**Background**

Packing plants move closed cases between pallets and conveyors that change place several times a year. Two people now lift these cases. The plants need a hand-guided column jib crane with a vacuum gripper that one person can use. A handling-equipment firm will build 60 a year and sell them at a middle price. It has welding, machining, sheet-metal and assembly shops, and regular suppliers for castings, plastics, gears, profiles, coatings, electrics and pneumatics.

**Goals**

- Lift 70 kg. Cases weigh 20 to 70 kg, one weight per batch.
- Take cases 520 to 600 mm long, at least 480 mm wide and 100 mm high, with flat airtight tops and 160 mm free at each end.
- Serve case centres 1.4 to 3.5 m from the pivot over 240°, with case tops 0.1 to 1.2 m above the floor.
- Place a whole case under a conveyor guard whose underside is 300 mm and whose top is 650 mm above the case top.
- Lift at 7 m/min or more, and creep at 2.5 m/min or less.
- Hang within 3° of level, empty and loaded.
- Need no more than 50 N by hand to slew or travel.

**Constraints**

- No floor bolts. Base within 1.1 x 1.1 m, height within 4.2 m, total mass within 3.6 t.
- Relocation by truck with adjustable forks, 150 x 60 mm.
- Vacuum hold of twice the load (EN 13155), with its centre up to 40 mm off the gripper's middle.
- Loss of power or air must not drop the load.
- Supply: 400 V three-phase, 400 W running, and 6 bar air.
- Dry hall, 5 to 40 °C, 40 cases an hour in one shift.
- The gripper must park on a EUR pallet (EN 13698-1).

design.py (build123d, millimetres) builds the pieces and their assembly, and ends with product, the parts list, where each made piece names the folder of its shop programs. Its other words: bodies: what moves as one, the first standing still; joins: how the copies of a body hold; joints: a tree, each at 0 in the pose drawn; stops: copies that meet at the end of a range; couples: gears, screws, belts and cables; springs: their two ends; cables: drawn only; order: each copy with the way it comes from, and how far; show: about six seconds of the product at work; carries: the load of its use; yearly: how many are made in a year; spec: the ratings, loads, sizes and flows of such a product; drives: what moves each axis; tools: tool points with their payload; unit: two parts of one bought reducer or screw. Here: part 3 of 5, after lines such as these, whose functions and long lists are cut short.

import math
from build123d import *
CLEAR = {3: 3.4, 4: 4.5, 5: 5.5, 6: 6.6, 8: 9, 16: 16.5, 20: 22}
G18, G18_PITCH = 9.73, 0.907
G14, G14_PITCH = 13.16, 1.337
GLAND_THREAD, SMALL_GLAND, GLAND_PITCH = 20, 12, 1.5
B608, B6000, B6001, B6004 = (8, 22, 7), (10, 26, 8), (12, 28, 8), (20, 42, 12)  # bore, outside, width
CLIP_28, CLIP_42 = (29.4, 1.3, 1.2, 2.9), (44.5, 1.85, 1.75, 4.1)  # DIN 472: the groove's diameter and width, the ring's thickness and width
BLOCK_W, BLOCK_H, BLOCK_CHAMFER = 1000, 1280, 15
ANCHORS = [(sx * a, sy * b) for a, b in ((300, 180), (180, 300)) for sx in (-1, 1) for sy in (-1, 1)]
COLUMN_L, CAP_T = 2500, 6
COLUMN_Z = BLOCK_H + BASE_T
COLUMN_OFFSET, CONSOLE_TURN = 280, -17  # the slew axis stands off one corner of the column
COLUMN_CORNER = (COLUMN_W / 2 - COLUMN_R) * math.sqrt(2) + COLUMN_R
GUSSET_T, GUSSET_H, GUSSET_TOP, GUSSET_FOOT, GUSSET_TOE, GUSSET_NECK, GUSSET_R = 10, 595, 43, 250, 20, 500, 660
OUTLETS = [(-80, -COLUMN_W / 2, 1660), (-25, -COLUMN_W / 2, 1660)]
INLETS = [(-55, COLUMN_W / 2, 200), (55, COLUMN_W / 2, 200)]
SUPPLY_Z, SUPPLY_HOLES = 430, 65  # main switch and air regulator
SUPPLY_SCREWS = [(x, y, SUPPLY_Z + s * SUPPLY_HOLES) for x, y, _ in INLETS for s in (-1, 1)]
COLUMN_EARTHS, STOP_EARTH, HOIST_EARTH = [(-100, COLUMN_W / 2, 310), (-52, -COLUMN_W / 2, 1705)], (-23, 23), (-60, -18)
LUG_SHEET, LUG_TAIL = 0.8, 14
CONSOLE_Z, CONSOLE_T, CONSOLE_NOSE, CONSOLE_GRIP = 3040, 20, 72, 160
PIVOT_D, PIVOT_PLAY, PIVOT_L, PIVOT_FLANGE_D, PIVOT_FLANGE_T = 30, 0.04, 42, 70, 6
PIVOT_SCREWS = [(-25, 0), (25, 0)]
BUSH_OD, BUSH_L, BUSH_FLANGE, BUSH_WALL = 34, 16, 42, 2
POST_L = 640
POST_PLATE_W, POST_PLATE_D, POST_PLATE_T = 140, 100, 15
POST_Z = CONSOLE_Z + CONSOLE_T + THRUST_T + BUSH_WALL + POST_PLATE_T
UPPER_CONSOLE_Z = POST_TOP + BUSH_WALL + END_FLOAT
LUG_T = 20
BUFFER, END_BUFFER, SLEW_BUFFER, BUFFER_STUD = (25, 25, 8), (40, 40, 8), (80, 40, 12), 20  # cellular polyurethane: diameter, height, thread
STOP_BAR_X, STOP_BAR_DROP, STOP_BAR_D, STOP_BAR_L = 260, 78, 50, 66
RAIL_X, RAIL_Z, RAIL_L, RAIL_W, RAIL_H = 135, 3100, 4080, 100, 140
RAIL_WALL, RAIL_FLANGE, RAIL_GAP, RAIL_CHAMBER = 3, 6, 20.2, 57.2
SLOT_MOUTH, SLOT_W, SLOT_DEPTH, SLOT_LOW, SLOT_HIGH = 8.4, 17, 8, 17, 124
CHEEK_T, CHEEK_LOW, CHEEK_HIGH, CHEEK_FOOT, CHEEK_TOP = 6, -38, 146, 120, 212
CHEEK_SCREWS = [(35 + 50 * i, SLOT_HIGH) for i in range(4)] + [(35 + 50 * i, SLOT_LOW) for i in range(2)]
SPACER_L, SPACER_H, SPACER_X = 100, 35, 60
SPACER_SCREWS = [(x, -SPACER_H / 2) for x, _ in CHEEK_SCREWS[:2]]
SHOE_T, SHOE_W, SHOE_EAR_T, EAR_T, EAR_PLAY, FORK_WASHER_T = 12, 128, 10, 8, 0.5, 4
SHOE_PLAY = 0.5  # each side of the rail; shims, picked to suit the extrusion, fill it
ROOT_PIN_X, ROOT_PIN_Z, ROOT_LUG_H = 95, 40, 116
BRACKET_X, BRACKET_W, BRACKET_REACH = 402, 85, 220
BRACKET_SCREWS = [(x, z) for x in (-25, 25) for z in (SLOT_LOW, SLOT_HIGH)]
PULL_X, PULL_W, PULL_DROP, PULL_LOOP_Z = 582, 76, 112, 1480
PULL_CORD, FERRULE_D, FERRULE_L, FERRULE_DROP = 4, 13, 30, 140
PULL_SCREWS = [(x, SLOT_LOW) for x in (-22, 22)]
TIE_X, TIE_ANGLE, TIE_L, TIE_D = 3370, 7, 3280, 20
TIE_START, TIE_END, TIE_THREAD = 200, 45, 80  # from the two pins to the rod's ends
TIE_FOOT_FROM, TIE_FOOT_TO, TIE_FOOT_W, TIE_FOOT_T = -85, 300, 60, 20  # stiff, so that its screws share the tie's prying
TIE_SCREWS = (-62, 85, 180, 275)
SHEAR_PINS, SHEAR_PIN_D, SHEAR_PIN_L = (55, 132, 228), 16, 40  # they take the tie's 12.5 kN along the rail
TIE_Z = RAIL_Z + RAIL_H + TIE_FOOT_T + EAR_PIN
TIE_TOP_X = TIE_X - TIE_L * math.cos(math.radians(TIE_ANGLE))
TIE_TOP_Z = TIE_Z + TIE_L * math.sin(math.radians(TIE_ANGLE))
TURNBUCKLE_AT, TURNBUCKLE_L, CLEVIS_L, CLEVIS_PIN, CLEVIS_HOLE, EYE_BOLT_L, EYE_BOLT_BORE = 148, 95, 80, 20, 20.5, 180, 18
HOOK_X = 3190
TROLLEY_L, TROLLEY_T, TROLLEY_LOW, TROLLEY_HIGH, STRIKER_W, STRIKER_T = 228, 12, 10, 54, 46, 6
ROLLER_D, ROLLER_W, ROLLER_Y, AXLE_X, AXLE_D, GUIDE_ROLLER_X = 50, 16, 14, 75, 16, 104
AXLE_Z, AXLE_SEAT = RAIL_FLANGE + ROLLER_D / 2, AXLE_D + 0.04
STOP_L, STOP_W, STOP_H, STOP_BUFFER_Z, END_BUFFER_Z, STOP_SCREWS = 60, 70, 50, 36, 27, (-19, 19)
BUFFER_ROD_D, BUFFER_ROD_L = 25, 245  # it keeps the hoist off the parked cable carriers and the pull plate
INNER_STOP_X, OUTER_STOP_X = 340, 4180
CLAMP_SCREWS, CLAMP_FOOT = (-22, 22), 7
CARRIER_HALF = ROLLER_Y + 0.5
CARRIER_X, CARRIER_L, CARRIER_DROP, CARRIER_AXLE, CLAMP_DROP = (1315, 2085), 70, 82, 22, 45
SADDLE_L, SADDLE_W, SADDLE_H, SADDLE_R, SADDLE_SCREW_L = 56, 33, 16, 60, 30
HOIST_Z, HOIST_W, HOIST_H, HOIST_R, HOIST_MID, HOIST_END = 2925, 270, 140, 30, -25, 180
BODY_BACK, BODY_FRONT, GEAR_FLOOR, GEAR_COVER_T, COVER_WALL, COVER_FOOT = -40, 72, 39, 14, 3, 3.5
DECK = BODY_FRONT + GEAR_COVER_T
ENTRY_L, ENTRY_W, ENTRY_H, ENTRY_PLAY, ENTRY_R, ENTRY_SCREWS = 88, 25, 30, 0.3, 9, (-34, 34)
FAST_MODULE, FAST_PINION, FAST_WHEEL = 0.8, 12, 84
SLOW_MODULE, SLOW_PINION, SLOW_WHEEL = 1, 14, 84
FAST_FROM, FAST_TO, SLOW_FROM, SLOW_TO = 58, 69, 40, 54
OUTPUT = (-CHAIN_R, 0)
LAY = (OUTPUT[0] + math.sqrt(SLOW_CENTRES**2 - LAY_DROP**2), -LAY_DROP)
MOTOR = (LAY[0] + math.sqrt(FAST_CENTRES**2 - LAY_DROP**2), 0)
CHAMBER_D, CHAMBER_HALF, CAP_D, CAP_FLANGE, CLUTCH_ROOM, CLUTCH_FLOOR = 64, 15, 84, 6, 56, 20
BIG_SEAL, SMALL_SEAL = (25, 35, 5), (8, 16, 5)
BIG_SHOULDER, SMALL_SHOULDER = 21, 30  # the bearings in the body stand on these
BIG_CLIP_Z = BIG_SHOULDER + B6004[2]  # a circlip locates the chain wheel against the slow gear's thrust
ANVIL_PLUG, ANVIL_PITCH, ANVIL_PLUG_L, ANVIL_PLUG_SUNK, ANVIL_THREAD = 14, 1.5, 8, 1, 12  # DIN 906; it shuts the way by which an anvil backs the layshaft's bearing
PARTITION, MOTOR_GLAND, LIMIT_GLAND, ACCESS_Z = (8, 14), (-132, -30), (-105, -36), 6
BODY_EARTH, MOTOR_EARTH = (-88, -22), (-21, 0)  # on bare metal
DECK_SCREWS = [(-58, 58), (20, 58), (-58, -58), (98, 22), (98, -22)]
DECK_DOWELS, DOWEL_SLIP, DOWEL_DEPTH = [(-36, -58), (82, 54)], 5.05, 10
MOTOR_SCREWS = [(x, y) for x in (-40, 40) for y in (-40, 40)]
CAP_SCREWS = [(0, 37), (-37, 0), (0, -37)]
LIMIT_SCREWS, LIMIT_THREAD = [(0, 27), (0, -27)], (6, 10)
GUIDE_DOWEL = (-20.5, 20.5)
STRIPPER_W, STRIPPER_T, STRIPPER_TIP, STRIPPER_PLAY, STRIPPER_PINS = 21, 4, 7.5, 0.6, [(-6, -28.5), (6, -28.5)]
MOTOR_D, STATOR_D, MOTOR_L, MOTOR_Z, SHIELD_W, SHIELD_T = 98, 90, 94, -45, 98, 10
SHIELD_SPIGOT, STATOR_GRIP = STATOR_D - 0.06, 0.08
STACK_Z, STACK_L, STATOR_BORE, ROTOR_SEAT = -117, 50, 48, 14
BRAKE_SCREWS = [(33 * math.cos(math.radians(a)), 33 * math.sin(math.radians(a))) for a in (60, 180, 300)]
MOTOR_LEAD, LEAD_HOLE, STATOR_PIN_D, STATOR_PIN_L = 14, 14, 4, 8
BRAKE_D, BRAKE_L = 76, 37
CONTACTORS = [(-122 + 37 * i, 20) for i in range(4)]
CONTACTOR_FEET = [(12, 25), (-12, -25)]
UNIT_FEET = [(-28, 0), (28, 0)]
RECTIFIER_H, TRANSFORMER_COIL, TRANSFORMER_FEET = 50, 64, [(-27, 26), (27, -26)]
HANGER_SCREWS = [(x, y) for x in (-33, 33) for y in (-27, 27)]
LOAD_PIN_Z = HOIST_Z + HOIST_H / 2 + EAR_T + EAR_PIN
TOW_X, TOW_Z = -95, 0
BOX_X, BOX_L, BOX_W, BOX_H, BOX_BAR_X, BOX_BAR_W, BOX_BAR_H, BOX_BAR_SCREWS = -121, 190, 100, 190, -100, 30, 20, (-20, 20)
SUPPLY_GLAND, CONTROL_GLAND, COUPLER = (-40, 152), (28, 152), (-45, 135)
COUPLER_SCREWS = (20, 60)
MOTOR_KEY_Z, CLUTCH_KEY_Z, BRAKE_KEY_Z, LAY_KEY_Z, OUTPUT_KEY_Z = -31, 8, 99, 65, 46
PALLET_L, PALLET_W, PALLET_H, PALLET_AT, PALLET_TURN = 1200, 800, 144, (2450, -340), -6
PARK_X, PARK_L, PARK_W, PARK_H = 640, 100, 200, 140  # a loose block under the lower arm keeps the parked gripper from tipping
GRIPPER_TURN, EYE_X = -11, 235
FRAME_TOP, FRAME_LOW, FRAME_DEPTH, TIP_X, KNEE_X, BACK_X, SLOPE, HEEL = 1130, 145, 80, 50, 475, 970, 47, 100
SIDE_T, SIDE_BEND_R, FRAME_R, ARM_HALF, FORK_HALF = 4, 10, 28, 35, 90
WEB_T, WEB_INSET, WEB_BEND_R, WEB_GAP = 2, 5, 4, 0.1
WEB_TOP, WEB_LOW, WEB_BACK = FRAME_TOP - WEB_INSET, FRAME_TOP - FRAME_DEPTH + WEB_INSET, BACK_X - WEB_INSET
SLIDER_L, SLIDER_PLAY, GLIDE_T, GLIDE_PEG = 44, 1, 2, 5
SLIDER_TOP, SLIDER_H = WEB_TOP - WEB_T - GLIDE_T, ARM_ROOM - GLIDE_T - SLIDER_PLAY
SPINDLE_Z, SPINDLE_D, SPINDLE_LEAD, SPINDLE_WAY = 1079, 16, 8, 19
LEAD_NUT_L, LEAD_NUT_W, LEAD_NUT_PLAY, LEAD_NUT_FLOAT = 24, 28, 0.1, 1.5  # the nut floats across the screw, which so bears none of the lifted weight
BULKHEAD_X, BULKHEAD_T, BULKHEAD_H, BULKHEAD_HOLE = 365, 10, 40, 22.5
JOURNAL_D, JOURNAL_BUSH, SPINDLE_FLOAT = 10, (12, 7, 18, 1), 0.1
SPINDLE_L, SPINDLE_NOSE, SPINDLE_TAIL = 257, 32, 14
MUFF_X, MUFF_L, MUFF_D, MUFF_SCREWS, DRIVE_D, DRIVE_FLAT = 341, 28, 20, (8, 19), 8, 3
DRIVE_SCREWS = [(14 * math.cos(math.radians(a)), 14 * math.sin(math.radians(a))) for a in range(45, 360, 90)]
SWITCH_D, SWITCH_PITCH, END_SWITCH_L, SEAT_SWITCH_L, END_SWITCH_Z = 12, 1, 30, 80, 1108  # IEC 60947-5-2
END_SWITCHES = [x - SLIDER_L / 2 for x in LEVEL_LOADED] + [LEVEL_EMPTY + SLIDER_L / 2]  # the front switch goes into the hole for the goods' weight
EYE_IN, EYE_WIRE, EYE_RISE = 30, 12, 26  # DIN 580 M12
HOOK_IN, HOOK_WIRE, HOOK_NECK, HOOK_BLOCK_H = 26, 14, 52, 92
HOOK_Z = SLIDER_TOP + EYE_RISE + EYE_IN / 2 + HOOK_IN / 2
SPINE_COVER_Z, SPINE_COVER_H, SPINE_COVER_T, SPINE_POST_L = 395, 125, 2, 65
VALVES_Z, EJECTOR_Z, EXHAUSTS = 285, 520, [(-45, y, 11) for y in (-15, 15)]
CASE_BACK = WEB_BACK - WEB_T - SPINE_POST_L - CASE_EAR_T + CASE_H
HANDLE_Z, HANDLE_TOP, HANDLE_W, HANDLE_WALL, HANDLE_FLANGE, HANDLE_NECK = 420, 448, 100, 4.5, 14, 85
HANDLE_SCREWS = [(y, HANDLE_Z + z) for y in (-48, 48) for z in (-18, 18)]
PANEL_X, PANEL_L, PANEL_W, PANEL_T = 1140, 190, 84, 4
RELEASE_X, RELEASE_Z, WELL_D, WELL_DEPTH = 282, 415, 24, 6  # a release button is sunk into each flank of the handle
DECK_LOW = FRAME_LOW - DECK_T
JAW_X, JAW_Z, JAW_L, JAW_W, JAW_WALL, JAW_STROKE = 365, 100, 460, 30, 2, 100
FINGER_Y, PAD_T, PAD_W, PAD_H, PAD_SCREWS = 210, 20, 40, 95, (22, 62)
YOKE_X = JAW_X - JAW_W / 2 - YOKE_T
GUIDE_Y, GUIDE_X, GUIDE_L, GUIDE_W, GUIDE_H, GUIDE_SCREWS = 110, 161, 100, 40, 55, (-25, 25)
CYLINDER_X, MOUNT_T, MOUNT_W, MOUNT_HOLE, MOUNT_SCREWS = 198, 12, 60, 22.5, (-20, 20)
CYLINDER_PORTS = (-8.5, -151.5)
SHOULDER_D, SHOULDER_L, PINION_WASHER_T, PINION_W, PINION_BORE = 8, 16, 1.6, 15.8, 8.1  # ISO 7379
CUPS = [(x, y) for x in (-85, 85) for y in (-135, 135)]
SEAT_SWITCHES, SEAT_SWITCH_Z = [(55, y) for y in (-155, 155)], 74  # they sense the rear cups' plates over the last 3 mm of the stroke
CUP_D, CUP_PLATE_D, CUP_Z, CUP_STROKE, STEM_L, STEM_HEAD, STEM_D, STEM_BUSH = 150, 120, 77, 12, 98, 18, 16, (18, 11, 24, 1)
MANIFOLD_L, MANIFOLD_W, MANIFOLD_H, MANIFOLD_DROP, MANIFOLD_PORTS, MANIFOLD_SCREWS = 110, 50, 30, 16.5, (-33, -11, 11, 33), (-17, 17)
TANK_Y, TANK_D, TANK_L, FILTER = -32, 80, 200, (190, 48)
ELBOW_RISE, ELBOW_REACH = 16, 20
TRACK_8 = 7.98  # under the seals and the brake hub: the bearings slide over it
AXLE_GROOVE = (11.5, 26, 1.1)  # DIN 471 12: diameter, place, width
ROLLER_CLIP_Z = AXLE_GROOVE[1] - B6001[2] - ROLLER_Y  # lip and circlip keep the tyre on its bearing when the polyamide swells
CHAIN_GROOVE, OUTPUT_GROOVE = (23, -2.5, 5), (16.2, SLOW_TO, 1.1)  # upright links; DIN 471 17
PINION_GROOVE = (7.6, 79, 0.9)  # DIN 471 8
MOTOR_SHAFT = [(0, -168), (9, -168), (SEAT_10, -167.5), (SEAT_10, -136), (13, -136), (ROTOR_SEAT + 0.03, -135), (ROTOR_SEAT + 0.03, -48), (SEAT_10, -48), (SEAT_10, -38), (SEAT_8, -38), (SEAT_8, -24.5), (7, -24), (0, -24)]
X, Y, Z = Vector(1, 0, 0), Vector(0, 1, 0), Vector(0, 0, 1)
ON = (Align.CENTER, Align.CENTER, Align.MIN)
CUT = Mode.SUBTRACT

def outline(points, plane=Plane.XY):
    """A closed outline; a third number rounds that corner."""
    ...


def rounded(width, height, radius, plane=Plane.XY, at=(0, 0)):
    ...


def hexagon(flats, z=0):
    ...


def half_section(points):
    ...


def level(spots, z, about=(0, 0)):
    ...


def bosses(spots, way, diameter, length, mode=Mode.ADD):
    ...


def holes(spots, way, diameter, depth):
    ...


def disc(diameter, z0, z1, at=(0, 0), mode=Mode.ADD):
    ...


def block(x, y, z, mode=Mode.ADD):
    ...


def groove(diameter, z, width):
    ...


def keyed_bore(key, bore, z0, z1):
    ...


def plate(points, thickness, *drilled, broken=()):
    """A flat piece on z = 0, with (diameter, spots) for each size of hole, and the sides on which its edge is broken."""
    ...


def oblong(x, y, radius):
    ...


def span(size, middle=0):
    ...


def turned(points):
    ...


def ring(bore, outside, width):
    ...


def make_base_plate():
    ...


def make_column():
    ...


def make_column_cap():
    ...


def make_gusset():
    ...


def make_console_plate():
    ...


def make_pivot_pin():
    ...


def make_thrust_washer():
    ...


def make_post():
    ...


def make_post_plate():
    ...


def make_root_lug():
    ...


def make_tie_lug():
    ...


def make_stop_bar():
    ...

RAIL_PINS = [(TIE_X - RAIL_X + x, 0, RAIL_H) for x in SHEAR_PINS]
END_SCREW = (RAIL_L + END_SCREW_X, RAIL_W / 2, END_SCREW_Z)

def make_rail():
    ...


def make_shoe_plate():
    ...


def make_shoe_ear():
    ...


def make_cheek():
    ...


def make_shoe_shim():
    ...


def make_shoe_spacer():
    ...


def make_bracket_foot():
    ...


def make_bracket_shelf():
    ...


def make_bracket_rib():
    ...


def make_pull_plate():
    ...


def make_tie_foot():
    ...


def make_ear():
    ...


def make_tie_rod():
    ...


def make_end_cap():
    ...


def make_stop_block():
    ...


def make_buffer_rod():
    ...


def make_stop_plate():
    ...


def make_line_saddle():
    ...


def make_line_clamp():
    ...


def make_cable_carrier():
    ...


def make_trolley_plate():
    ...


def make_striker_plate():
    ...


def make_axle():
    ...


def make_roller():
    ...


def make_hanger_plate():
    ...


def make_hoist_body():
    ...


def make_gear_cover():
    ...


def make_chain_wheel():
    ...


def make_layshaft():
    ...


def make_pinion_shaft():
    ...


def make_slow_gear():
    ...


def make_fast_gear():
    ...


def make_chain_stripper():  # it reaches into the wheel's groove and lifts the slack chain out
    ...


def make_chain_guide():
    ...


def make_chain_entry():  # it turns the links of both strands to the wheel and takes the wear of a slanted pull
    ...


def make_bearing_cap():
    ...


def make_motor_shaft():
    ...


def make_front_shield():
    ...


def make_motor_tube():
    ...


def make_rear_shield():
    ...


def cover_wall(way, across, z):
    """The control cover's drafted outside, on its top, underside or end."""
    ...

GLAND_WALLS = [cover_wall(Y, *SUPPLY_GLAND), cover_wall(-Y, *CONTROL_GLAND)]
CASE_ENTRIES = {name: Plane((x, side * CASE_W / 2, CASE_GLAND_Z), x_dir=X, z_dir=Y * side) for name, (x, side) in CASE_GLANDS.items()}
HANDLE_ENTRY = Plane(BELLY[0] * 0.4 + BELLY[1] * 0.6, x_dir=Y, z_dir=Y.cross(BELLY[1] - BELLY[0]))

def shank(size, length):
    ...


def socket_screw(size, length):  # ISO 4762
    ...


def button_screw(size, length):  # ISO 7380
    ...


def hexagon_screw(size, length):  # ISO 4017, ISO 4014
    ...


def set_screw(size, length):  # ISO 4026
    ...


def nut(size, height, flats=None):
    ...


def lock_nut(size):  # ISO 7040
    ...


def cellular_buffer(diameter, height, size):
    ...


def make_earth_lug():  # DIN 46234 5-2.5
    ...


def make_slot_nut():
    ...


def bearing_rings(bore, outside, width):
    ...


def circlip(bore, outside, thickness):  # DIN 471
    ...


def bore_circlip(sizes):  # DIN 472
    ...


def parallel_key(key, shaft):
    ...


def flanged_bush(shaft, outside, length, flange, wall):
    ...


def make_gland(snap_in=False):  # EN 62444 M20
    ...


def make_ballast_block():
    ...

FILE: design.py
def make_pallet():  # EN 13698-1
    board, wide, narrow = 22, 145, 100
    rows = [(narrow / 2, narrow), (PALLET_W / 2, wide), (PALLET_W - narrow / 2, narrow)]
    with BuildPart() as pallet:
        for y, width in rows:
            block((0, PALLET_L), span(width, y), (0, board))
        for x in (wide / 2, PALLET_L / 2, PALLET_L - wide / 2):
            for y, width in rows:
                block(span(wide, x), span(width, y), (board, PALLET_H - 2 * board))
            block(span(wide, x), (0, PALLET_W), (PALLET_H - 2 * board, PALLET_H - board))
        for k in range(5):
            block((0, PALLET_L), span(narrow if k % 2 else wide, wide / 2 + k * (PALLET_W - wide) / 4), (PALLET_H - board, PALLET_H))
    return pallet.part


def make_parking_block():
    with BuildPart() as park:
        Box(PARK_L, PARK_W, PARK_H, align=ON)
        chamfer(park.edges(), 3)
    return park.part


def supply_foot():
    extrude(rounded(60, 2 * SUPPLY_HOLES + 20, 8), 4)
    holes([(0, y, 0) for y in (-SUPPLY_HOLES, SUPPLY_HOLES)], Z, CLEAR[5], 4)


def make_main_switch():
    with BuildPart() as switch:
        supply_foot()
        extrude(rounded(82, 110, 8), 70)
        disc(56, 70, 80)
        extrude(rounded(14, 56, 5, Plane.XY.offset(80)), 18)
    return switch.part


def make_air_regulator():
    with BuildPart() as unit:
        supply_foot()
        extrude(rounded(52, 44, 5, at=(0, 5)), 58)
        bosses([(0, 0, 33)], -Y, 38, 55)
        bosses([(0, 0, 33)], Y, 32, 55)
        disc(40, 58, 76, (0, 5))
    return unit.part


def make_eye_bolt():  # DIN 444 M20, left-hand
    with BuildPart() as eye:
        bosses([(0, -LUG_T / 2 - 1, 0)], Y, 40, LUG_T + 2)
        disc(TIE_D, 0, EYE_BOLT_L)
        holes([(0, -LUG_T, 0)], Y, EYE_BOLT_BORE, 2 * LUG_T)
    return eye.part


def make_clevis():  # DIN 71752 G20 x 40
    with BuildPart() as clevis:
        extrude(outline([(-20, -52), (20, -52), (20, 24, 16), (-20, 24, 16)], Plane.XZ), 20, both=True)
        disc(34, -CLEVIS_L, -52)
        block(span(40), span(LUG_T + 0.5), (-40, 24), CUT)
        disc(TIE_D, -CLEVIS_L, -40, mode=CUT)
        holes([(0, -LUG_T, 0)], Y, CLEVIS_PIN + 0.05, 2 * LUG_T)
    return clevis.part


def make_guide_roller():
    return turned([(0, -TROLLEY_LOW), (19, -TROLLEY_LOW), (19, -3), (11, -3), (11, 0), (6, 0), (6, 11), (0, 11)])


# ======================================================================== bought: hoist
def make_stator():
    with BuildPart() as stator:
        revolve(half_section([(STATOR_BORE, 0), (54, 0), (54, -14, 4), (84, -14, 4), (84, 0), (STATOR_D + STATOR_GRIP, 0), (STATOR_D + STATOR_GRIP, STACK_L), (84, STACK_L), (84, STACK_L + 14, 4), (54, STACK_L + 14, 4), (54, STACK_L), (STATOR_BORE, STACK_L)]), Axis.Z)
        holes([(-MOTOR_D / 2, 0, STACK_L / 2)], X, STATOR_PIN_D, STATOR_PIN_L + 0.5)
    return stator.part


def make_rotor():
    outside = STATOR_BORE - 0.6
    return turned([(ROTOR_SEAT, 0), (28, 0), (30, -7), (45, -7), (outside, 0), (outside, STACK_L), (45, STACK_L + 7), (30, STACK_L + 7), (28, STACK_L), (ROTOR_SEAT, STACK_L)])


def make_fan():
    with BuildPart() as fan:
        disc(20, 0, 15)
        disc(44, 13, 15)
        with PolarLocations(24, 7):
            Box(32, 2, 15, align=ON)
        disc(9.93, 0, 15, mode=CUT)
    return fan.part


def coupling_jaws(turn, mode=Mode.ADD):
    with Locations((0, 0, -23)), PolarLocations(12, 2, start_angle=turn):
        Box(9, 8, 9, align=ON, mode=mode)


def make_coupling_hub():
    with BuildPart() as hub:
        disc(34, -35, -23)
        coupling_jaws(0)
        keyed_bore("motor", 8, -35, -23)
    return hub.part


def make_coupling_star():
    with BuildPart() as star:
        disc(32, -23, -14)
        coupling_jaws(0, CUT)
        coupling_jaws(90, CUT)
    return star.part


def make_slip_clutch():
    with BuildPart() as clutch:
        revolve(half_section([(0, -14), (46, -14), (46, -6), (42, -6), (42, -3), (46, -3), (46, 1), (36, 1), (40, 4), (36, 7), (28, 7), (28, 15), (0, 15)]), Axis.Z)
        coupling_jaws(90)
        keyed_bore("motor", 6, -1, 15)
    return clutch.part


def make_access_plug():
    with BuildPart() as plug:
        shank(GLAND_THREAD, 8)
        disc(24, 0, 3)
        extrude(hexagon(8, 3), -6, mode=CUT)
    return plug.part


def make_anvil_plug():  # DIN 906 M14 x 1.5, without its taper
    with BuildPart() as plug:
        shank(ANVIL_PLUG, ANVIL_PLUG_L)
        extrude(hexagon(7), -4, mode=CUT)
    return plug.part


def make_brake():
    with BuildPart() as brake:
        disc(BRAKE_D, 0, 5)
        disc(BRAKE_D, 10.7, BRAKE_L)
        bosses(level(BRAKE_SCREWS, 5), Z, 7, 6)
        groove(56, 14.7, 0.4)
        disc(20, 0, BRAKE_L, mode=CUT)
        holes(level(BRAKE_SCREWS, 0), Z, 4.3, BRAKE_L)
    return brake.part


def make_brake_disc():
    with BuildPart() as rotor:
        disc(56, 5.1, 10.6)
        disc(18, 5.1, 19)
        keyed_bore("motor", 8, 5, 19)
    return rotor.part


def footed_unit(foot, case, feet, corner=2):
    extrude(rounded(*foot, corner), 4)
    extrude(rounded(*case[:2], 1.5), case[2])
    holes(level(feet, 0), Z, CLEAR[4], 4)


def make_contactor():
    with BuildPart() as contactor:
        footed_unit((36, 58), (35, 40, 42), CONTACTOR_FEET)
        block(span(32), span(20), (42, 52))
        holes([(x, y, 42) for x in (-12, -4, 4, 12) for y in (-15, 15)], -Z, 5, 4)
    return contactor.part


def make_terminal_strip():
    with BuildPart() as strip:
        footed_unit((64, 22), (46, 20, 20), UNIT_FEET)
        holes([(-17.5 + 7 * k, y, 20) for k in range(6) for y in (-5, 5)], -Z, 4, 4)
    return strip.part


def make_rectifier():
    with BuildPart() as rectifier:
        footed_unit((64, 26), (44, 24, RECTIFIER_H), UNIT_FEET)
    return rectifier.part


def make_transformer():  # DIN 41302 core EI 66
    with BuildPart() as transformer:
        footed_unit((66, 62), (66, 42, 55), [(x, -y) for x, y in TRANSFORMER_FEET], corner=10)  # it hangs under the gear cover
        extrude(rounded(44, TRANSFORMER_COIL, 8, Plane.XY.offset(11)), 33)
    return transformer.part


def make_limit_switch():
    with BuildPart() as switch:
        extrude(rounded(20, 63, 6), 4)
        disc(44, 0, 60)
        holes(level(LIMIT_SCREWS, 0), Z, CLEAR[4], 4)
        disc(6.1, 0, 20, mode=CUT)
        disc(12.4, 9.9, 20.1, mode=CUT)
    return switch.part


def make_limit_spindle():
    return turned([(0, -17), (5, -17), (6, -16), (6, -9), (10, -9), (10, -2), (6, -2), (6, 10), (12, 10), (12, 20), (0, 20)])


def make_air_coupler():
    with BuildPart() as coupler:
        extrude(rounded(44, 120, 12, at=(0, 25)), 26)
        fillet(coupler.faces().sort_by(Axis.Z)[-1].edges(), 6)
        holes([(0, y, 0) for y in COUPLER_SCREWS], Z, CLEAR[5], 26)
        holes([(0, y, 20) for y in COUPLER_SCREWS], Z, 10, 6)
    return coupler.part


def make_hook():
    radius = (HOOK_IN + HOOK_WIRE) / 2
    with BuildPart() as hook:
        with BuildSketch(Plane.XZ), Locations((0, radius)):
            Circle(HOOK_WIRE / 2)
        revolve(axis=Axis.X, revolution_arc=265)
        fillet(hook.faces().filter_by(GeomType.PLANE).sort_by(Axis.Y)[-1].edges(), 5)
        revolve(half_section([(0, 12), (17, 12, 6), (17, 32), (12, 35), (12, HOOK_NECK), (22, HOOK_NECK), (22, HOOK_NECK + 10), (0, HOOK_NECK + 10)]), Axis.Z)
    return hook.part


def make_hook_latch():
    with BuildPart() as latch:
        extrude(outline([(8.5, 30), (8.5, 17), (14.6, -1.6), (15.2, -1.4), (9.1, 17.1), (9.1, 30)], Plane.YZ), 4, both=True)
        disc(18.4, 27.5, 32)
        disc(17, 27.5, 32, mode=CUT)
    return latch.part


def make_hook_block():
    return turned([(12.4, 36), (30, 36), (44, 52, 10), (44, 84), (0, 84), (0, HOOK_NECK + 10.3), (26.2, HOOK_NECK + 10.3), (26.2, HOOK_NECK - 9), (12.4, HOOK_NECK - 9)])


def make_hook_buffer():
    return turned([(14, 84), (44, 84, 4), (44, 112, 14), (30, 36 + HOOK_BLOCK_H), (14, 36 + HOOK_BLOCK_H)])


# ======================================================================== bought: gripper
def make_lifting_eye():
    with BuildPart() as eye:
        with Locations(Plane.XZ * Pos(0, EYE_RISE)):
            Torus((EYE_IN + EYE_WIRE) / 2, EYE_WIRE / 2)
        block(span(60), span(60), (-10, 0), CUT)
        disc(30, 0, 8)
        shank(12, 20.5)
    return eye.part


def make_glide_button():
    return turned([(0, -6), (GLIDE_PEG - 1, -6), (GLIDE_PEG, -5), (GLIDE_PEG, 0), (10, 0), (10, GLIDE_T, 0.5), (0, GLIDE_T)])


def drive_flat(z0, z1):
    block(span(DRIVE_D), (DRIVE_FLAT, DRIVE_D), (z0, z1), CUT)


def make_balance_screw():
    with BuildPart() as screw:
        shank(JOURNAL_D, SPINDLE_NOSE)
        disc(SPINDLE_D, 0, SPINDLE_L)
        disc(DRIVE_D, SPINDLE_L, SPINDLE_L + SPINDLE_TAIL)
        drive_flat(SPINDLE_L + 2, SPINDLE_L + SPINDLE_TAIL)
    return screw.part


def make_lead_nut():  # without its trapezoidal thread
    return plate(oblong(span(LEAD_NUT_W), span(LEAD_NUT_W), 1), LEAD_NUT_L, (SPINDLE_D + 0.1, [(0, 0)]))


def make_balance_coupling():
    with BuildPart() as muff:
        disc(MUFF_D, 0, MUFF_L)
        disc(DRIVE_D + 0.02, 0, MUFF_L, mode=CUT)
        holes([(0, 0, z) for z in MUFF_SCREWS], Y, 4, MUFF_D)
    return muff.part


def make_balance_motor():
    with BuildPart() as motor:
        revolve(half_section([(DRIVE_D + 0.2, 2.5), (DRIVE_D + 0.2, -7), (0, -7), (0, -92), (11.5, -92), (11.5, -90), (35.8, -90, 1), (35.8, -33), (36, -33), (36, 0), (22, 0), (22, 2.5)]), Axis.Z)
        holes(level(DRIVE_SCREWS, 0), -Z, 3, 7)
        for x in (-12, 12):
            block(span(0.5, x), span(3.2), (-96, -90))
    return motor.part


def make_balance_shaft():
    with BuildPart() as shaft:
        disc(DRIVE_D, -7, 20)
        drive_flat(5, 20)
    return shaft.part


def proximity_switch(length):
    return turned([(0, 0), (SWITCH_D, 0), (SWITCH_D, length), (6, length), (5, length + 4), (0, length + 4)])


def make_control_plug():
    with BuildPart() as plug:
        revolve(half_section([(0, 0), (22, 0), (22, -40), (36, -46), (36, -110), (32, -112), (32, -200, 6), (0, -200)]), Axis.Z)
        bosses([(0, 0, -68)], X, 26, 48)
        holes([(0, 0, 0)], -Z, 9, 45)
        holes([(48, 0, -68)], -X, 9, 30)
    return plug.part


def make_valve_terminal():
    with BuildPart() as valves:
        extrude(rounded(90, 66, 3), 22)
        for x in (-28, 0, 28):
            extrude(rounded(22, 62, 2, Plane.XY.offset(22), (x, 0)), 36)
        holes(level(UNIT_FEET, 0), Z, 4, 10)
        holes(EXHAUSTS, X, G18, 7)
    return valves.part


def make_ejector():
    with BuildPart() as ejector:
        extrude(rounded(76, 50, 4), 44)
        bosses([(0, 0, 22)], X, 26, 76)
        holes(level(UNIT_FEET, 0), Z, 4, 10)
    return ejector.part


def make_push_button():
    return turned([(0, -28), (13, -28), (13, -14), (16, -14), (16, 0), (19, 0), (18, 2), (13, 2), (13, 3.5), (0, 3.5)])


def make_emergency_stop():
    return turned([(0, -32), (13, -32), (13, -14), (16, -14), (16, 0), (21, 0), (21, 4), (14, 4), (14, 8), (30, 8), (30, 16, 5), (0, 16)])


def make_vacuum_gauge():
    return turned([(0, -22), (8, -22), (8, -10), (G18, -10), (G18, 0), (40, 0), (40, 14), (36, 14), (36, 12.5), (0, 12.5)])


def make_vacuum_tank():
    with BuildPart() as tank:
        revolve(half_section([(0, 0), (24, 0), (24, 10), (TANK_D, 10, 20), (TANK_D, TANK_L + 10, 20), (30, TANK_L + 10), (30, TANK_L + 22), (0, TANK_L + 22)]), Axis.Z)
        revolve(half_section([(0, 16), (TANK_D - 4, 16, 18), (TANK_D - 4, TANK_L + 8, 18), (0, TANK_L + 8)]), Axis.Z, mode=CUT)
        holes([(0, y, TANK_L) for y in (-7, 7)], Z, 6, 22)
        disc(8, 0, 14, mode=CUT)
    return tank.part


def make_vacuum_filter():
    with BuildPart() as unit:
        footed_unit((66, 30), (44, 28, 50), UNIT_FEET)
    return unit.part


def make_vacuum_switch():
    with BuildPart() as switch:
        disc(G18, -6, 0)
        extrude(hexagon(17), 7)
        disc(16, 7, 30)
    return switch.part


def fitting_foot():  # G1/8 for 6 mm tube
    disc(G18, -4.5, 0)
    extrude(hexagon(12), 6)


def make_straight_fitting():
    with BuildPart() as fitting:
        fitting_foot()
        disc(11, 6, ELBOW_REACH)
        disc(4, -5, ELBOW_REACH, mode=CUT)
    return fitting.part


def make_throttle():
    with BuildPart() as throttle:
        fitting_foot()
        disc(11, 6, 16)
        extrude(hexagon(8, 16), 3)
        disc(5, 19, 25)
    return throttle.part


def make_twin_fitting():
    with BuildPart() as fitting:
        fitting_foot()
        extrude(rounded(23, 11, 5, Plane.XY.offset(6)), ELBOW_REACH - 6)
        disc(4, -5, 11, mode=CUT)
        block(span(12), span(3), (8, 11), CUT)
        holes([(x, 0, 8) for x in (-6, 6)], Z, 4, ELBOW_REACH)
    return fitting.part

def make_elbow_fitting():
    with BuildPart() as fitting:
        fitting_foot()
        disc(11.6, 6, ELBOW_RISE + 7)
        bosses([(0, 0, ELBOW_RISE)], X, 11, ELBOW_REACH)
        disc(4.4, -5, ELBOW_RISE + 3, mode=CUT)
        holes([(0, 0, ELBOW_RISE)], X, 4, ELBOW_REACH)
    return fitting.part


def make_cylinder():  # ISO 6432, 25 x 100
    with BuildPart() as cylinder:
        revolve(half_section([(10.1, 22), (10.1, -17), (25, -17), (25, -143), (0, -143), (0, -188), (22, -188), (22, -160), (30, -160), (30, -143), (26.5, -143), (26.5, -17), (30, -17), (30, 0), (22, 0), (22, 22)]), Axis.Z)
        holes([(0, 15, z) for z in CYLINDER_PORTS], -Y, G18, 5)
    return cylinder.part


def make_piston_rod():
    return turned([(0, -43), (24.9, -43), (24.9, -17), (10, -17), (10, 50 + JAW_STROKE), (0, 50 + JAW_STROKE)])


def make_tube_plug():
    with BuildPart() as plug:
        extrude(rounded(JAW_W, JAW_W, 3), 4)
        chamfer(plug.faces().sort_by(Axis.Z)[-1].edges(), 1.5)
        extrude(rounded(JAW_W - 2 * JAW_WALL, JAW_W - 2 * JAW_WALL, 2), -12)
    return plug.part


def make_cup_fitting():
    with BuildPart() as fitting:
        extrude(hexagon(17), -6)
        revolve(half_section([(0, 9.5), (0, -16), (G14, -16), (G14, 9.5)]), Axis.Z)
        disc(6, -16, 10, mode=CUT)
    return fitting.part


def make_cup_plate():
    return turned([(G14, -6), (G14, -16), (6, -16), (6, -20), (CUP_PLATE_D, -20), (CUP_PLATE_D, -16), (30, -16), (24, -6)])


def make_suction_cup():
    with BuildPart() as cup:
        revolve(half_section([(6, -20), (6, -24), (110, -24), (CUP_D, -32), (CUP_D, -30.75), (126, -23), (126, -13), (104, -13), (104, -16), (CUP_PLATE_D, -16), (CUP_PLATE_D, -20)]), Axis.Z)
        with Locations((0, 0, -25.6)), PolarLocations(38, 12):
            Box(24, 4, 4.8)
    return cup.part


# ======================================================================== places
CONSOLE = Rot(0, 0, CONSOLE_TURN)
BLOCK = CONSOLE * Pos(0, COLUMN_OFFSET) * Rot(0, 0, 45)
COLUMN = BLOCK * Pos(0, 0, COLUMN_Z)
FLOOR = Location()
RAIL = Pos(RAIL_X, 0, RAIL_Z)
TIE = Pos(TIE_X, 0, TIE_Z) * Rot(0, TIE_ANGLE - 90, 0)
TROLLEY = Pos(HOOK_X, 0, RAIL_Z)
STAND = Rot(90, 0, 0)  # a flat piece stands up, its thickness toward -y
ACROSS = Plane.YZ.location  # or across x
FLIP = Rot(180, 0, 0)
HOIST = Pos(HOOK_X, 0, HOIST_Z) * STAND
GRIPPER = Pos(HOOK_X, 0, PALLET_H) * Rot(0, 0, GRIPPER_TURN) * Pos(-EYE_X, 0, 0)
HOOK = GRIPPER * Pos(EYE_X, 0, HOOK_Z)
PANEL = GRIPPER * Pos(PANEL_X, 0, HANDLE_TOP)
BOARD_CASE = GRIPPER * Plane((CASE_BACK, 0, SPINE_COVER_Z), x_dir=-Y, z_dir=-X).location
CASE_SEATS = [BOARD_CASE * entry.location for entry in CASE_ENTRIES.values()]
VALVES = GRIPPER * Plane((WEB_BACK - WEB_T, 0, VALVES_Z), x_dir=-Y, z_dir=-X).location
SLIDER = GRIPPER * Pos(EYE_X, 0, SLIDER_TOP)
SPINDLE = GRIPPER * Pos(Z=SPINDLE_Z) * ACROSS
BALANCE_DRIVE = SPINDLE * Pos(Z=BULKHEAD_X + BULKHEAD_T) * Rot(0, 180, 0)
PINION_SEAT = GRIPPER * Pos(Z=DECK_LOW - PINION_WASHER_T) * FLIP
WELLS = [GRIPPER * Plane((WEB_BACK + RELEASE_X, side * (HANDLE_W / 2 - WELL_DEPTH), RELEASE_Z), x_dir=Z, z_dir=Y * side).location for side in (-1, 1)]
JAWS = [GRIPPER * Rot(0, 0, turn) for turn in (0, 180)]
CYLINDERS = [GRIPPER * Plane((s * CYLINDER_X, 0, JAW_Z), x_dir=Z * s, z_dir=X * s).location for s in (1, -1)]
STOPS = [Pos(INNER_STOP_X, 0, RAIL_Z), Pos(OUTER_STOP_X, 0, RAIL_Z)]
PIVOTS = [CONSOLE * Pos(0, 0, CONSOLE_Z), CONSOLE * Pos(0, 0, UPPER_CONSOLE_Z + CONSOLE_T) * FLIP]
POST_ENDS = [Pos(0, 0, POST_Z) * FLIP, Pos(0, 0, POST_Z + POST_L)]
AXLE_ENDS = [TROLLEY * Pos(x, 0, AXLE_Z) * Rot(turn, 0, 0) for x in (-AXLE_X, AXLE_X) for turn in (90, -90)]
HOIST_GLANDS = [HOIST * wall.location for wall in GLAND_WALLS]
COUPLER_SEAT = HOIST * cover_wall(X, *COUPLER).location
CHAIN_STOP = Pos(HOOK_X - 80, 0, HOIST_Z - HOIST_H / 2 - BOX_H + COVER_WALL)
HANDLE_GLAND = GRIPPER * Pos(WEB_BACK, 0) * HANDLE_ENTRY.location
PLUG_AT = (312, -66, 990)


def meshed(axis, teeth, other, other_teeth):
    """The place of a gear's shaft, turned to mesh with the layshaft."""
    line = math.degrees(math.atan2(axis[1] - other[1], axis[0] - other[0]))
    return HOIST * Pos(*axis) * Rot(0, 0, (line + 180 + (180 + other_teeth * line) / teeth) % (360 / teeth))


LAY_AXIS, MOTOR_AXIS, OUTPUT_AXIS = (HOIST * Pos(*axis) for axis in (LAY, MOTOR, OUTPUT))
OUTPUT_SHAFT = meshed(OUTPUT, SLOW_WHEEL, LAY, SLOW_PINION)
INPUT_SHAFT = meshed(MOTOR, FAST_PINION, LAY, FAST_WHEEL)
SMALL_BEARINGS = [LAY_AXIS * Pos(Z=SMALL_SHOULDER), MOTOR_AXIS * Pos(Z=SMALL_SHOULDER), MOTOR_AXIS * Pos(Z=BODY_FRONT)]
MIDDLE_BEARINGS = [LAY_AXIS * Pos(Z=BODY_FRONT), MOTOR_AXIS * Pos(Z=BODY_BACK - B6000[2]), MOTOR_AXIS * Pos(Z=MOTOR_Z - MOTOR_L - 5)]
BIG_BEARINGS = [OUTPUT_AXIS * Pos(Z=BIG_SHOULDER), OUTPUT_AXIS * Pos(Z=-18 - B6004[2])]


def seats(frame, spots, out, x_dir=None):
    """Places for parts whose z points out of a face."""
    return [frame * Plane(spot, x_dir=x_dir, z_dir=out).location for spot in spots]


def on_rail_side(side, x0, spots):
    return seats(Pos(x0, 0, RAIL_Z), [(x, side * RAIL_W / 2, z) for x, z in spots], Y * side, X)


CHEEK_FIXINGS = on_rail_side(-1, RAIL_X, CHEEK_SCREWS) + on_rail_side(1, RAIL_X, CHEEK_SCREWS)
SIDE_FIXINGS = on_rail_side(-1, BRACKET_X, BRACKET_SCREWS) + on_rail_side(1, PULL_X, PULL_SCREWS)
TOP_FIXINGS = [Pos(TIE_X + x, 0, RAIL_Z + RAIL_H) for x in TIE_SCREWS]
SPACER_FIXINGS = on_rail_side(-1, RAIL_X, SPACER_SCREWS) + on_rail_side(1, RAIL_X, SPACER_SCREWS)
ROOT_FORK, TIE_FORK, LOAD_FORK = LUG_T / 2 + EAR_PLAY, LUG_T / 2 + 1 + EAR_PLAY, TROLLEY_T / 2 + EAR_PLAY  # half gaps
FORK_PINS = [(Pos(ROOT_PIN_X, 0, RAIL_Z + ROOT_PIN_Z) * STAND, ROOT_FORK + SHOE_EAR_T), (Pos(TIE_X, 0, TIE_Z) * STAND, TIE_FORK + EAR_T), (Pos(TIE_TOP_X, 0, TIE_TOP_Z) * STAND, 20), (Pos(HOOK_X, 0, LOAD_PIN_Z) * STAND, LOAD_FORK + EAR_T)]
EARTHS = [*seats(COLUMN, COLUMN_EARTHS[:1], Y, Z), *seats(COLUMN, COLUMN_EARTHS[1:], -Y, -Z), *seats(STOPS[0], [(*STOP_EARTH, -CHEEK_T)], -Z, -X), *seats(HOIST, [(*HOIST_EARTH, DECK)], Z, X),
          *seats(HOIST, [(*BODY_EARTH, PARTITION[1])], Z, -X), *seats(MOTOR_AXIS, [(*MOTOR_EARTH, MOTOR_Z - MOTOR_L + 3)], Z, Y)]
CHAIN_ENTRY = OUTPUT_AXIS * Pos(0, ENTRY_H - HOIST_H / 2) * STAND
PULL = Pos(PULL_X, RAIL_W / 2 + CHEEK_T / 2, RAIL_Z)
STEM_ELBOWS = [GRIPPER * Pos(x, y, CUP_Z + STEM_L) * Rot(0, 0, 180 if x > 0 else math.copysign(45, -y)) for x, y in CUPS]
PORT_ELBOWS = [GRIPPER * Pos(x, 0, FRAME_LOW + MANIFOLD_H) * Rot(0, 0, math.copysign(90, y)) for x, (_, y) in zip(MANIFOLD_PORTS, CUPS)]


def ears(pin, half, thickness=EAR_T):
    return [pin * Pos(Z=z) for z in (half - thickness, -half)]


def copies(places, piece):
    return [place * piece for place in places]


def shifted(places, z):
    return [place * Pos(Z=z) for place in places]


if __name__ == "__main__":
    inner_608, outer_608 = bearing_rings(*B608)
    inner_6000, outer_6000 = bearing_rings(*B6000)
    inner_6001, outer_6001 = bearing_rings(*B6001)
    inner_6004, outer_6004 = bearing_rings(*B6004)
    carrier_axles = [Pos(at + x, 0, RAIL_Z + RAIL_FLANGE + B608[1] / 2) * STAND for at in CARRIER_X for x in (-CARRIER_AXLE, CARRIER_AXLE)]
    stop_faces = seats(STOPS[0], [(STOP_L / 2, 0, RAIL_FLANGE + STOP_BUFFER_Z)], X) + seats(STOPS[1], [(-STOP_L / 2, 0, RAIL_FLANGE + END_BUFFER_Z)], -X)
    cross_faces = [face for side in (-1, 1) for face in on_rail_side(side, OUTER_STOP_X, [(0, SLOT_LOW)])]
    line_clamps = [STOPS[0] * Pos(Z=-CHEEK_T), HOIST * Pos(TOW_X, HOIST_H / 2, TOW_Z) * STAND]
    clamp_fixings = [clamp * Pos(0, y, -CLAMP_FOOT) * FLIP for clamp in line_clamps for y in CLAMP_SCREWS]
    saddles = [place * FLIP for place in shifted(line_clamps, -CLAMP_DROP) + [Pos(x, 0, RAIL_Z - CARRIER_DROP) for x in CARRIER_X]]
    fork_heads = [pin * Pos(Z=half) for pin, half in FORK_PINS]
    fork_nuts = [pin * Pos(Z=-half) * FLIP for pin, half in FORK_PINS]
    hanger = Pos(HOOK_X, 0, HOIST_Z + HOIST_H / 2)
    box_bar = Pos(HOOK_X + BOX_BAR_X, 0, HOIST_Z - HOIST_H / 2)
    box_fixings = [box_bar * Pos(Z=-BOX_BAR_H / 2) * Rot(turn, 0, 0) * Pos(Z=BOX_W / 2) for turn in (90, -90)]
    limit = OUTPUT_AXIS * Pos(Z=BODY_BACK) * FLIP
    guides = [jaw * Pos(GUIDE_X, y, DECK_LOW) for jaw in JAWS for y in (-GUIDE_Y, GUIDE_Y)]
    rods = [jaw * Pos(YOKE_X, y, JAW_Z) * ACROSS for jaw in JAWS for y in (-GUIDE_Y, GUIDE_Y)]
    fingers = [jaw * Pos(JAW_X, y) for jaw in JAWS for y in (-FINGER_Y, FINGER_Y)]
    pads = [finger * Rot(0, 0, turn) * Pos(JAW_W / 2, 0) for finger in fingers for turn in (0, 180)]
    cups = [GRIPPER * Pos(x, y) for x, y in CUPS]
    handle_fixings = seats(GRIPPER, [(WEB_BACK + HANDLE_FLANGE, y, z) for y, z in HANDLE_SCREWS], X)
    inside_back = WEB_BACK - WEB_T
    end_switches = seats(GRIPPER, [(END_SWITCHES[k], ARM_HALF + 0.3, END_SWITCH_Z) for k in (0, -1)], Y)
    seat_switches = seats(GRIPPER, level(SEAT_SWITCHES, SEAT_SWITCH_Z), Z)
    assembly = Compound(children=[
        BLOCK * make_ballast_block(),  # Ballast block-1
        Pos(*PALLET_AT) * Rot(0, 0, PALLET_TURN) * make_pallet(),  # Pallet-1
        GRIPPER * Pos(PARK_X, 0) * make_parking_block(),  # Parking block-1
        BLOCK * Pos(Z=BLOCK_H) * make_base_plate(),  # Base plate-1
        COLUMN * make_column(),  # Column-1
        COLUMN * Pos(Z=COLUMN_L) * make_column_cap(),  # Column cap-1
        *copies([COLUMN * Rot(0, 0, 45 + 90 * k) * Pos(COLUMN_CORNER, GUSSET_T / 2) * STAND for k in range(4)], make_gusset()),  # Gusset
        *copies([CONSOLE * Pos(Z=CONSOLE_Z + CONSOLE_T) * Rot(0, 180, 0), CONSOLE * Pos(Z=UPPER_CONSOLE_Z)], make_console_plate()),  # Console plate
        *copies(seats(COLUMN, level(ANCHORS, 0), Z), ring(21, 37, 3)),  # Anchor washer
        *copies(seats(COLUMN, level(ANCHORS, 3), Z), hexagon_screw(20, 70)),  # Anchor bolt
        *copies(seats(COLUMN, [(*INLETS[0][:2], SUPPLY_Z)], Y, -X), make_main_switch()),  # Main switch
        *copies(seats(COLUMN, [(*INLETS[1][:2], SUPPLY_Z)], Y, -X), make_air_regulator()),  # Air regulator
        *copies(shifted(seats(COLUMN, SUPPLY_SCREWS, Y), 4), socket_screw(5, 12)),  # Supply screw
        *copies(seats(COLUMN, INLETS, Y) + seats(COLUMN, OUTLETS, -Y), make_gland()),  # Column gland
        *copies(PIVOTS, make_pivot_pin()),  # Pivot pin
        *copies([s for pivot in PIVOTS for s in seats(pivot, level(PIVOT_SCREWS, -PIVOT_FLANGE_T), -Z)], socket_screw(8, 20)),  # Pivot screw
        Pos(Z=CONSOLE_Z + CONSOLE_T) * make_thrust_washer(),  # Thrust washer-1

        Pos(Z=POST_Z) * make_post(),  # Post-1
        *copies(POST_ENDS, make_post_plate()),  # Post plate
        *copies(shifted(POST_ENDS, POST_PLATE_T), flanged_bush(PIVOT_D, BUSH_OD, BUSH_L, BUSH_FLANGE, BUSH_WALL)),  # Pivot bush
        FORK_PINS[0][0] * Pos(Z=-LUG_T / 2) * make_root_lug(),  # Root lug-1
        FORK_PINS[2][0] * Pos(Z=-LUG_T / 2) * make_tie_lug(),  # Tie lug-1
        Pos(STOP_BAR_X, 0, TIE_TOP_Z - STOP_BAR_DROP) * STAND * make_stop_bar(),  # Stop bar-1
        *copies([Pos(STOP_BAR_X, 0, TIE_TOP_Z - STOP_BAR_DROP) * Rot(turn, 0, 0) * Pos(Z=STOP_BAR_L / 2) for turn in (90, -90)], cellular_buffer(*SLEW_BUFFER)),  # Slew buffer
        stop_faces[0] * Pos(Z=BUFFER_ROD_L) * cellular_buffer(*BUFFER),  # Buffer-1
        stop_faces[1] * cellular_buffer(*END_BUFFER),  # End buffer-1
        RAIL * make_rail(),  # Rail-1
        RAIL * Pos(-SHOE_T, 0) * ACROSS * make_shoe_plate(),  # Shoe plate-1
        *copies(ears(*FORK_PINS[0], SHOE_EAR_T), make_shoe_ear()),  # Shoe ear
        *copies(ears(RAIL * STAND, RAIL_W / 2 + SHOE_PLAY + CHEEK_T, CHEEK_T), make_cheek()),  # Cheek
        *copies(ears(RAIL * STAND, RAIL_W / 2 + SHOE_PLAY, SHOE_PLAY), make_shoe_shim()),  # Shoe shim
        RAIL * Pos(SPACER_X, 0) * make_shoe_spacer(),  # Shoe spacer-1
        Pos(BRACKET_X, -RAIL_W / 2, RAIL_Z) * STAND * make_bracket_foot(),  # Bracket foot-1
        Pos(BRACKET_X, -RAIL_W / 2, RAIL_Z + RAIL_H) * make_bracket_shelf(),  # Bracket shelf-1
        Pos(BRACKET_X + CHEEK_T / 2, -RAIL_W / 2 - CHEEK_T, RAIL_Z) * Rot(0, 0, -90) * STAND * make_bracket_rib(),  # Bracket rib-1
        Pos(PULL_X, RAIL_W / 2 + CHEEK_T, RAIL_Z) * STAND * make_pull_plate(),  # Pull plate-1
        PULL * Pos(Z=-FERRULE_DROP - FERRULE_L) * ring(PULL_CORD, FERRULE_D, FERRULE_L),  # Cord ferrule-1
        *copies(shifted(CHEEK_FIXINGS + SIDE_FIXINGS + TOP_FIXINGS, -RAIL_WALL - 6), make_slot_nut()),  # Slot nut
        *copies(shifted(shifted(CHEEK_FIXINGS, SHOE_PLAY) + SIDE_FIXINGS + shifted(SPACER_FIXINGS, SHOE_PLAY), CHEEK_T), button_screw(8, 16)),  # Rail screw
        Pos(TIE_X, 0, RAIL_Z + RAIL_H) * make_tie_foot(),  # Tie foot-1
        *copies(shifted(TOP_FIXINGS, TIE_FOOT_T), hexagon_screw(8, 30)),  # Tie screw
        *copies(shifted(seats(RAIL, RAIL_PINS, Z), TIE_FOOT_T - SHEAR_PIN_L), ring(SHEAR_PIN_D - 6, SHEAR_PIN_D, SHEAR_PIN_L)),  # Shear pin
        *copies(ears(*FORK_PINS[1]) + ears(*FORK_PINS[3]), make_ear()),  # Ear
        TIE * make_eye_bolt(),  # Eye bolt-1
        FORK_PINS[1][0] * Pos(Z=-10) * ring(16.1, EYE_BOLT_BORE, 20),  # Eye bush-1
        TIE * Pos(Z=TURNBUCKLE_AT) * nut(TIE_D, TURNBUCKLE_L),  # Turnbuckle-1
        TIE * Pos(Z=TIE_START) * make_tie_rod(),  # Tie rod-1
        *copies([TIE * Pos(Z=z) for z in (TURNBUCKLE_AT + TURNBUCKLE_L, TIE_L - CLEVIS_L - 18)], nut(TIE_D, 18)),  # Tie nut
        TIE * Pos(Z=TIE_L) * make_clevis(),  # Clevis-1
        *copies(fork_heads[:2], hexagon_screw(16, 80)),  # Fork bolt
        fork_heads[2] * hexagon_screw(CLEVIS_PIN, 80),  # Clevis bolt-1
        fork_heads[3] * hexagon_screw(16, 70),  # Load bolt-1
        *copies(fork_nuts[:2] + fork_nuts[3:], ring(17, 30, FORK_WASHER_T)),  # Fork washer
        *copies(shifted(fork_nuts[:2] + fork_nuts[3:], FORK_WASHER_T), lock_nut(16)),  # Fork nut
        fork_nuts[2] * lock_nut(CLEVIS_PIN),  # Clevis nut-1
        *copies([shim for k, half in ((0, ROOT_FORK), (1, TIE_FORK), (3, LOAD_FORK)) for shim in ears(FORK_PINS[k][0], half, EAR_PLAY)], ring(16.1, 22, EAR_PLAY)),  # Fork shim
        *copies(EARTHS, make_earth_lug()),  # Earth lug
        *copies(shifted(EARTHS, LUG_SHEET), socket_screw(5, 6)),  # Earth screw
        *copies(seats(RAIL, [END_SCREW], Y), button_screw(4, 16)),  # End screw
        RAIL * Pos(RAIL_L, 0) * make_end_cap(),  # End cap-1
        *copies(shifted(STOPS, RAIL_FLANGE), make_stop_block()),  # Stop block
        stop_faces[0] * make_buffer_rod(),  # Buffer rod-1
        stop_faces[0] * Pos(Z=12) * set_screw(8, 25),  # Buffer stud-1
        *copies(shifted(STOPS, -CHEEK_T), make_stop_plate()),  # Stop plate
        *copies([stop * Pos(x, 0, -CHEEK_T) * FLIP for stop in STOPS for x in STOP_SCREWS], socket_screw(8, 25)),  # Stop screw
        *copies(cross_faces, ring(8.4, 16, 1.6)),  # Cross washer
        cross_faces[0] * Pos(Z=1.6) * hexagon_screw(8, 120),  # Cross bolt-1
        cross_faces[1] * Pos(Z=1.6) * lock_nut(8),  # Cross nut-1
        *copies(line_clamps, make_line_clamp()),  # Line clamp
        *copies(clamp_fixings[:2], socket_screw(5, 12)),  # Clamp screw
        *copies(clamp_fixings[2:], socket_screw(5, 16)),  # Tow screw
        *copies([Pos(x, 0, RAIL_Z) for x in CARRIER_X], make_cable_carrier()),  # Cable carrier
        *copies(saddles, make_line_saddle()),  # Line saddle
        *copies(shifted(saddles, SADDLE_H), button_screw(5, SADDLE_SCREW_L)),  # Saddle screw
        *copies(shifted(carrier_axles, CARRIER_HALF + B608[2]), socket_screw(8, 55)),  # Wheel screw
        *copies([axle * FLIP for axle in shifted(carrier_axles, -CARRIER_HALF - B608[2])], lock_nut(8)),  # Wheel nut
        *copies([axle * Pos(Z=z) for axle in carrier_axles for z in (CARRIER_HALF, -CARRIER_HALF - B608[2])], ring(*B608)),  # Carrier wheel

        TROLLEY * Pos(0, TROLLEY_T / 2) * STAND * make_trolley_plate(),  # Trolley plate-1
        *copies([TROLLEY * Rot(0, 0, turn) * Pos(TROLLEY_L / 2, 0) * ACROSS for turn in (180, 0)], make_striker_plate()),  # Striker plate
        *copies(AXLE_ENDS[1::2], make_axle()),  # Axle
        *copies(shifted(AXLE_ENDS, ROLLER_Y), make_roller()),  # Roller
        *copies(shifted(AXLE_ENDS, AXLE_GROOVE[1] - B6001[2]), inner_6001),  # Roller bearing inner
        *copies(shifted(AXLE_ENDS, AXLE_GROOVE[1] - B6001[2]), outer_6001),  # Roller bearing outer
        *copies(shifted(AXLE_ENDS, ROLLER_Y + ROLLER_CLIP_Z - CLIP_28[2]), bore_circlip(CLIP_28)),  # Roller circlip
        *copies(shifted(AXLE_ENDS, AXLE_GROOVE[1]), circlip(AXLE_GROOVE[0], 16, 1)),  # Axle circlip
        *copies([TROLLEY * Pos(x, 0, TROLLEY_LOW) for x in (-GUIDE_ROLLER_X, GUIDE_ROLLER_X)], make_guide_roller()),  # Guide roller
        hanger * make_hanger_plate(),  # Hanger plate-1
        *copies(seats(hanger, level(HANGER_SCREWS, EAR_T), Z), socket_screw(6, 20)),  # Hanger screw

        HOIST * make_hoist_body(),  # Hoist body-1
        HOIST * Pos(Z=BODY_FRONT) * make_gear_cover(),  # Gear cover-1
        *copies(seats(HOIST, level(DECK_DOWELS, BODY_FRONT - 8), Z), turned([(0, 0), (4, 0), (5, 0.5), (5, 15.5), (4, 16), (0, 16)])),  # Cover dowel
        *copies(seats(HOIST, level(DECK_SCREWS, DECK), Z), socket_screw(5, 25)),  # Gear cover screw
        *copies(SMALL_BEARINGS, inner_608),  # Small bearing inner
        *copies(SMALL_BEARINGS, outer_608),  # Small bearing outer
        *copies(MIDDLE_BEARINGS, inner_6000),  # Middle bearing inner
        *copies(MIDDLE_BEARINGS, outer_6000),  # Middle bearing outer
        *copies(BIG_BEARINGS, inner_6004),  # Big bearing inner
        *copies(BIG_BEARINGS, outer_6004),  # Big bearing outer
        OUTPUT_AXIS * Pos(Z=BIG_CLIP_Z) * bore_circlip(CLIP_42),  # Bearing circlip-1
        OUTPUT_AXIS * Pos(Z=CHAMBER_HALF) * ring(*BIG_SEAL),  # Output seal-1
        *copies([MOTOR_AXIS * Pos(Z=z) for z in (CLUTCH_FLOOR + 2, DECK - SMALL_SEAL[2])], ring(TRACK_8, *SMALL_SEAL[1:])),  # Input seal
        OUTPUT_SHAFT * make_chain_wheel(),  # Chain wheel-1
        OUTPUT_SHAFT * make_slow_gear(),  # Slow gear-1
        OUTPUT_SHAFT * Pos(Z=OUTPUT_KEY_Z) * parallel_key("output", 17),  # Output key-1
        OUTPUT_SHAFT * Pos(Z=SLOW_TO) * circlip(OUTPUT_GROOVE[0], 22, 1),  # Output circlip-1
        LAY_AXIS * make_layshaft(),  # Layshaft-1
        LAY_AXIS * make_fast_gear(),  # Fast gear-1
        LAY_AXIS * Pos(Z=LAY_KEY_Z) * parallel_key("lay", 10),  # Layshaft key-1
        INPUT_SHAFT * make_pinion_shaft(),  # Pinion shaft-1
        INPUT_SHAFT * Pos(Z=PINION_GROOVE[1]) * circlip(PINION_GROOVE[0], 11.5, 0.8),  # Pinion circlip-1
        *copies([INPUT_SHAFT * Pos((shaft - 8) / 2, 0, z) for shaft, z in ((8, MOTOR_KEY_Z), (6, CLUTCH_KEY_Z), (8, BRAKE_KEY_Z))], parallel_key("motor", 8)),  # Input key
        INPUT_SHAFT * make_slip_clutch(),  # Slip clutch-1
        INPUT_SHAFT * make_coupling_star(),  # Coupling star-1
        INPUT_SHAFT * make_coupling_hub(),  # Coupling hub-1
        INPUT_SHAFT * make_motor_shaft(),  # Motor shaft-1
        INPUT_SHAFT * Pos(Z=STACK_Z) * make_rotor(),  # Rotor-1
        INPUT_SHAFT * Pos(Z=MOTOR_SHAFT[0][1]) * make_fan(),  # Fan-1
        MOTOR_AXIS * Pos(Z=STACK_Z) * make_stator(),  # Stator-1
        MOTOR_AXIS * Pos(Z=MOTOR_Z) * make_front_shield(),  # Front shield-1
        MOTOR_AXIS * Pos(Z=MOTOR_Z - MOTOR_L) * make_motor_tube(),  # Motor tube-1
        *copies(seats(MOTOR_AXIS, [(-MOTOR_D / 2, 0, STACK_Z + STACK_L / 2)], X), ring(2.4, STATOR_PIN_D, STATOR_PIN_L)),  # Stator pin
        *copies(seats(MOTOR_AXIS, [(-MOTOR_D / 2, 0, MOTOR_Z - MOTOR_L + MOTOR_LEAD)], -X), turned([(10, -5), (LEAD_HOLE, -5), (LEAD_HOLE, 0), (19, 0), (19, 2), (13, 8), (10, 8)])),  # Lead sleeve
        *copies(seats(HOIST, [(HOIST_MID + HOIST_W / 2, 0, ACCESS_Z)], X), make_access_plug()),  # Access plug
        LAY_AXIS * Pos(Z=BODY_BACK + ANVIL_PLUG_SUNK) * FLIP * make_anvil_plug(),  # Anvil plug-1
        MOTOR_AXIS * Pos(Z=MOTOR_Z - MOTOR_L) * make_rear_shield(),  # Rear shield-1
        *copies(seats(MOTOR_AXIS, level(MOTOR_SCREWS, MOTOR_Z - MOTOR_L - SHIELD_T), -Z), socket_screw(5, 120)),  # Motor screw
        OUTPUT_AXIS * make_chain_guide(),  # Chain guide-1
        CHAIN_ENTRY * make_chain_entry(),  # Chain entry-1
        *copies([CHAIN_ENTRY * Pos(x, 0, ENTRY_H) for x in ENTRY_SCREWS], socket_screw(5, 40)),  # Entry screw
        OUTPUT_AXIS * Pos(Z=-STRIPPER_T / 2) * make_chain_stripper(),  # Chain stripper-1
        *copies(seats(OUTPUT_AXIS, level(STRIPPER_PINS, -12), Z), ring(1.5, 2.5, 24)),  # Stripper pin
        CHAIN_STOP * turned([(0, 0), (30, 0), (30, 40, 5), (14, 40), (14, 20), (0, 20)]),  # Chain stop-1
        OUTPUT_AXIS * Pos(*GUIDE_DOWEL, -CHAMBER_HALF - 5) * ring(1.5, 2.5, 10),  # Guide pin-1
        OUTPUT_AXIS * Pos(Z=BODY_BACK) * make_bearing_cap(),  # Bearing cap-1
        *copies(seats(OUTPUT_AXIS, level(CAP_SCREWS, BODY_BACK), -Z), socket_screw(5, 16)),  # Cap screw
        limit * make_limit_switch(),  # Limit switch-1
        limit * make_limit_spindle(),  # Limit spindle-1
        MOTOR_AXIS * Pos(Z=DECK) * make_brake(),  # Brake-1
        INPUT_SHAFT * Pos(Z=DECK) * make_brake_disc(),  # Brake disc-1
        *copies(seats(MOTOR_AXIS, level(BRAKE_SCREWS, DECK + BRAKE_L), Z), socket_screw(4, 45)),  # Brake screw
        *copies([HOIST * Pos(*at, DECK) for at in CONTACTORS[:3]], make_contactor()),  # Contactor
        HOIST * Pos(*CONTACTORS[3], DECK) * make_contactor(),  # Speed contactor-1
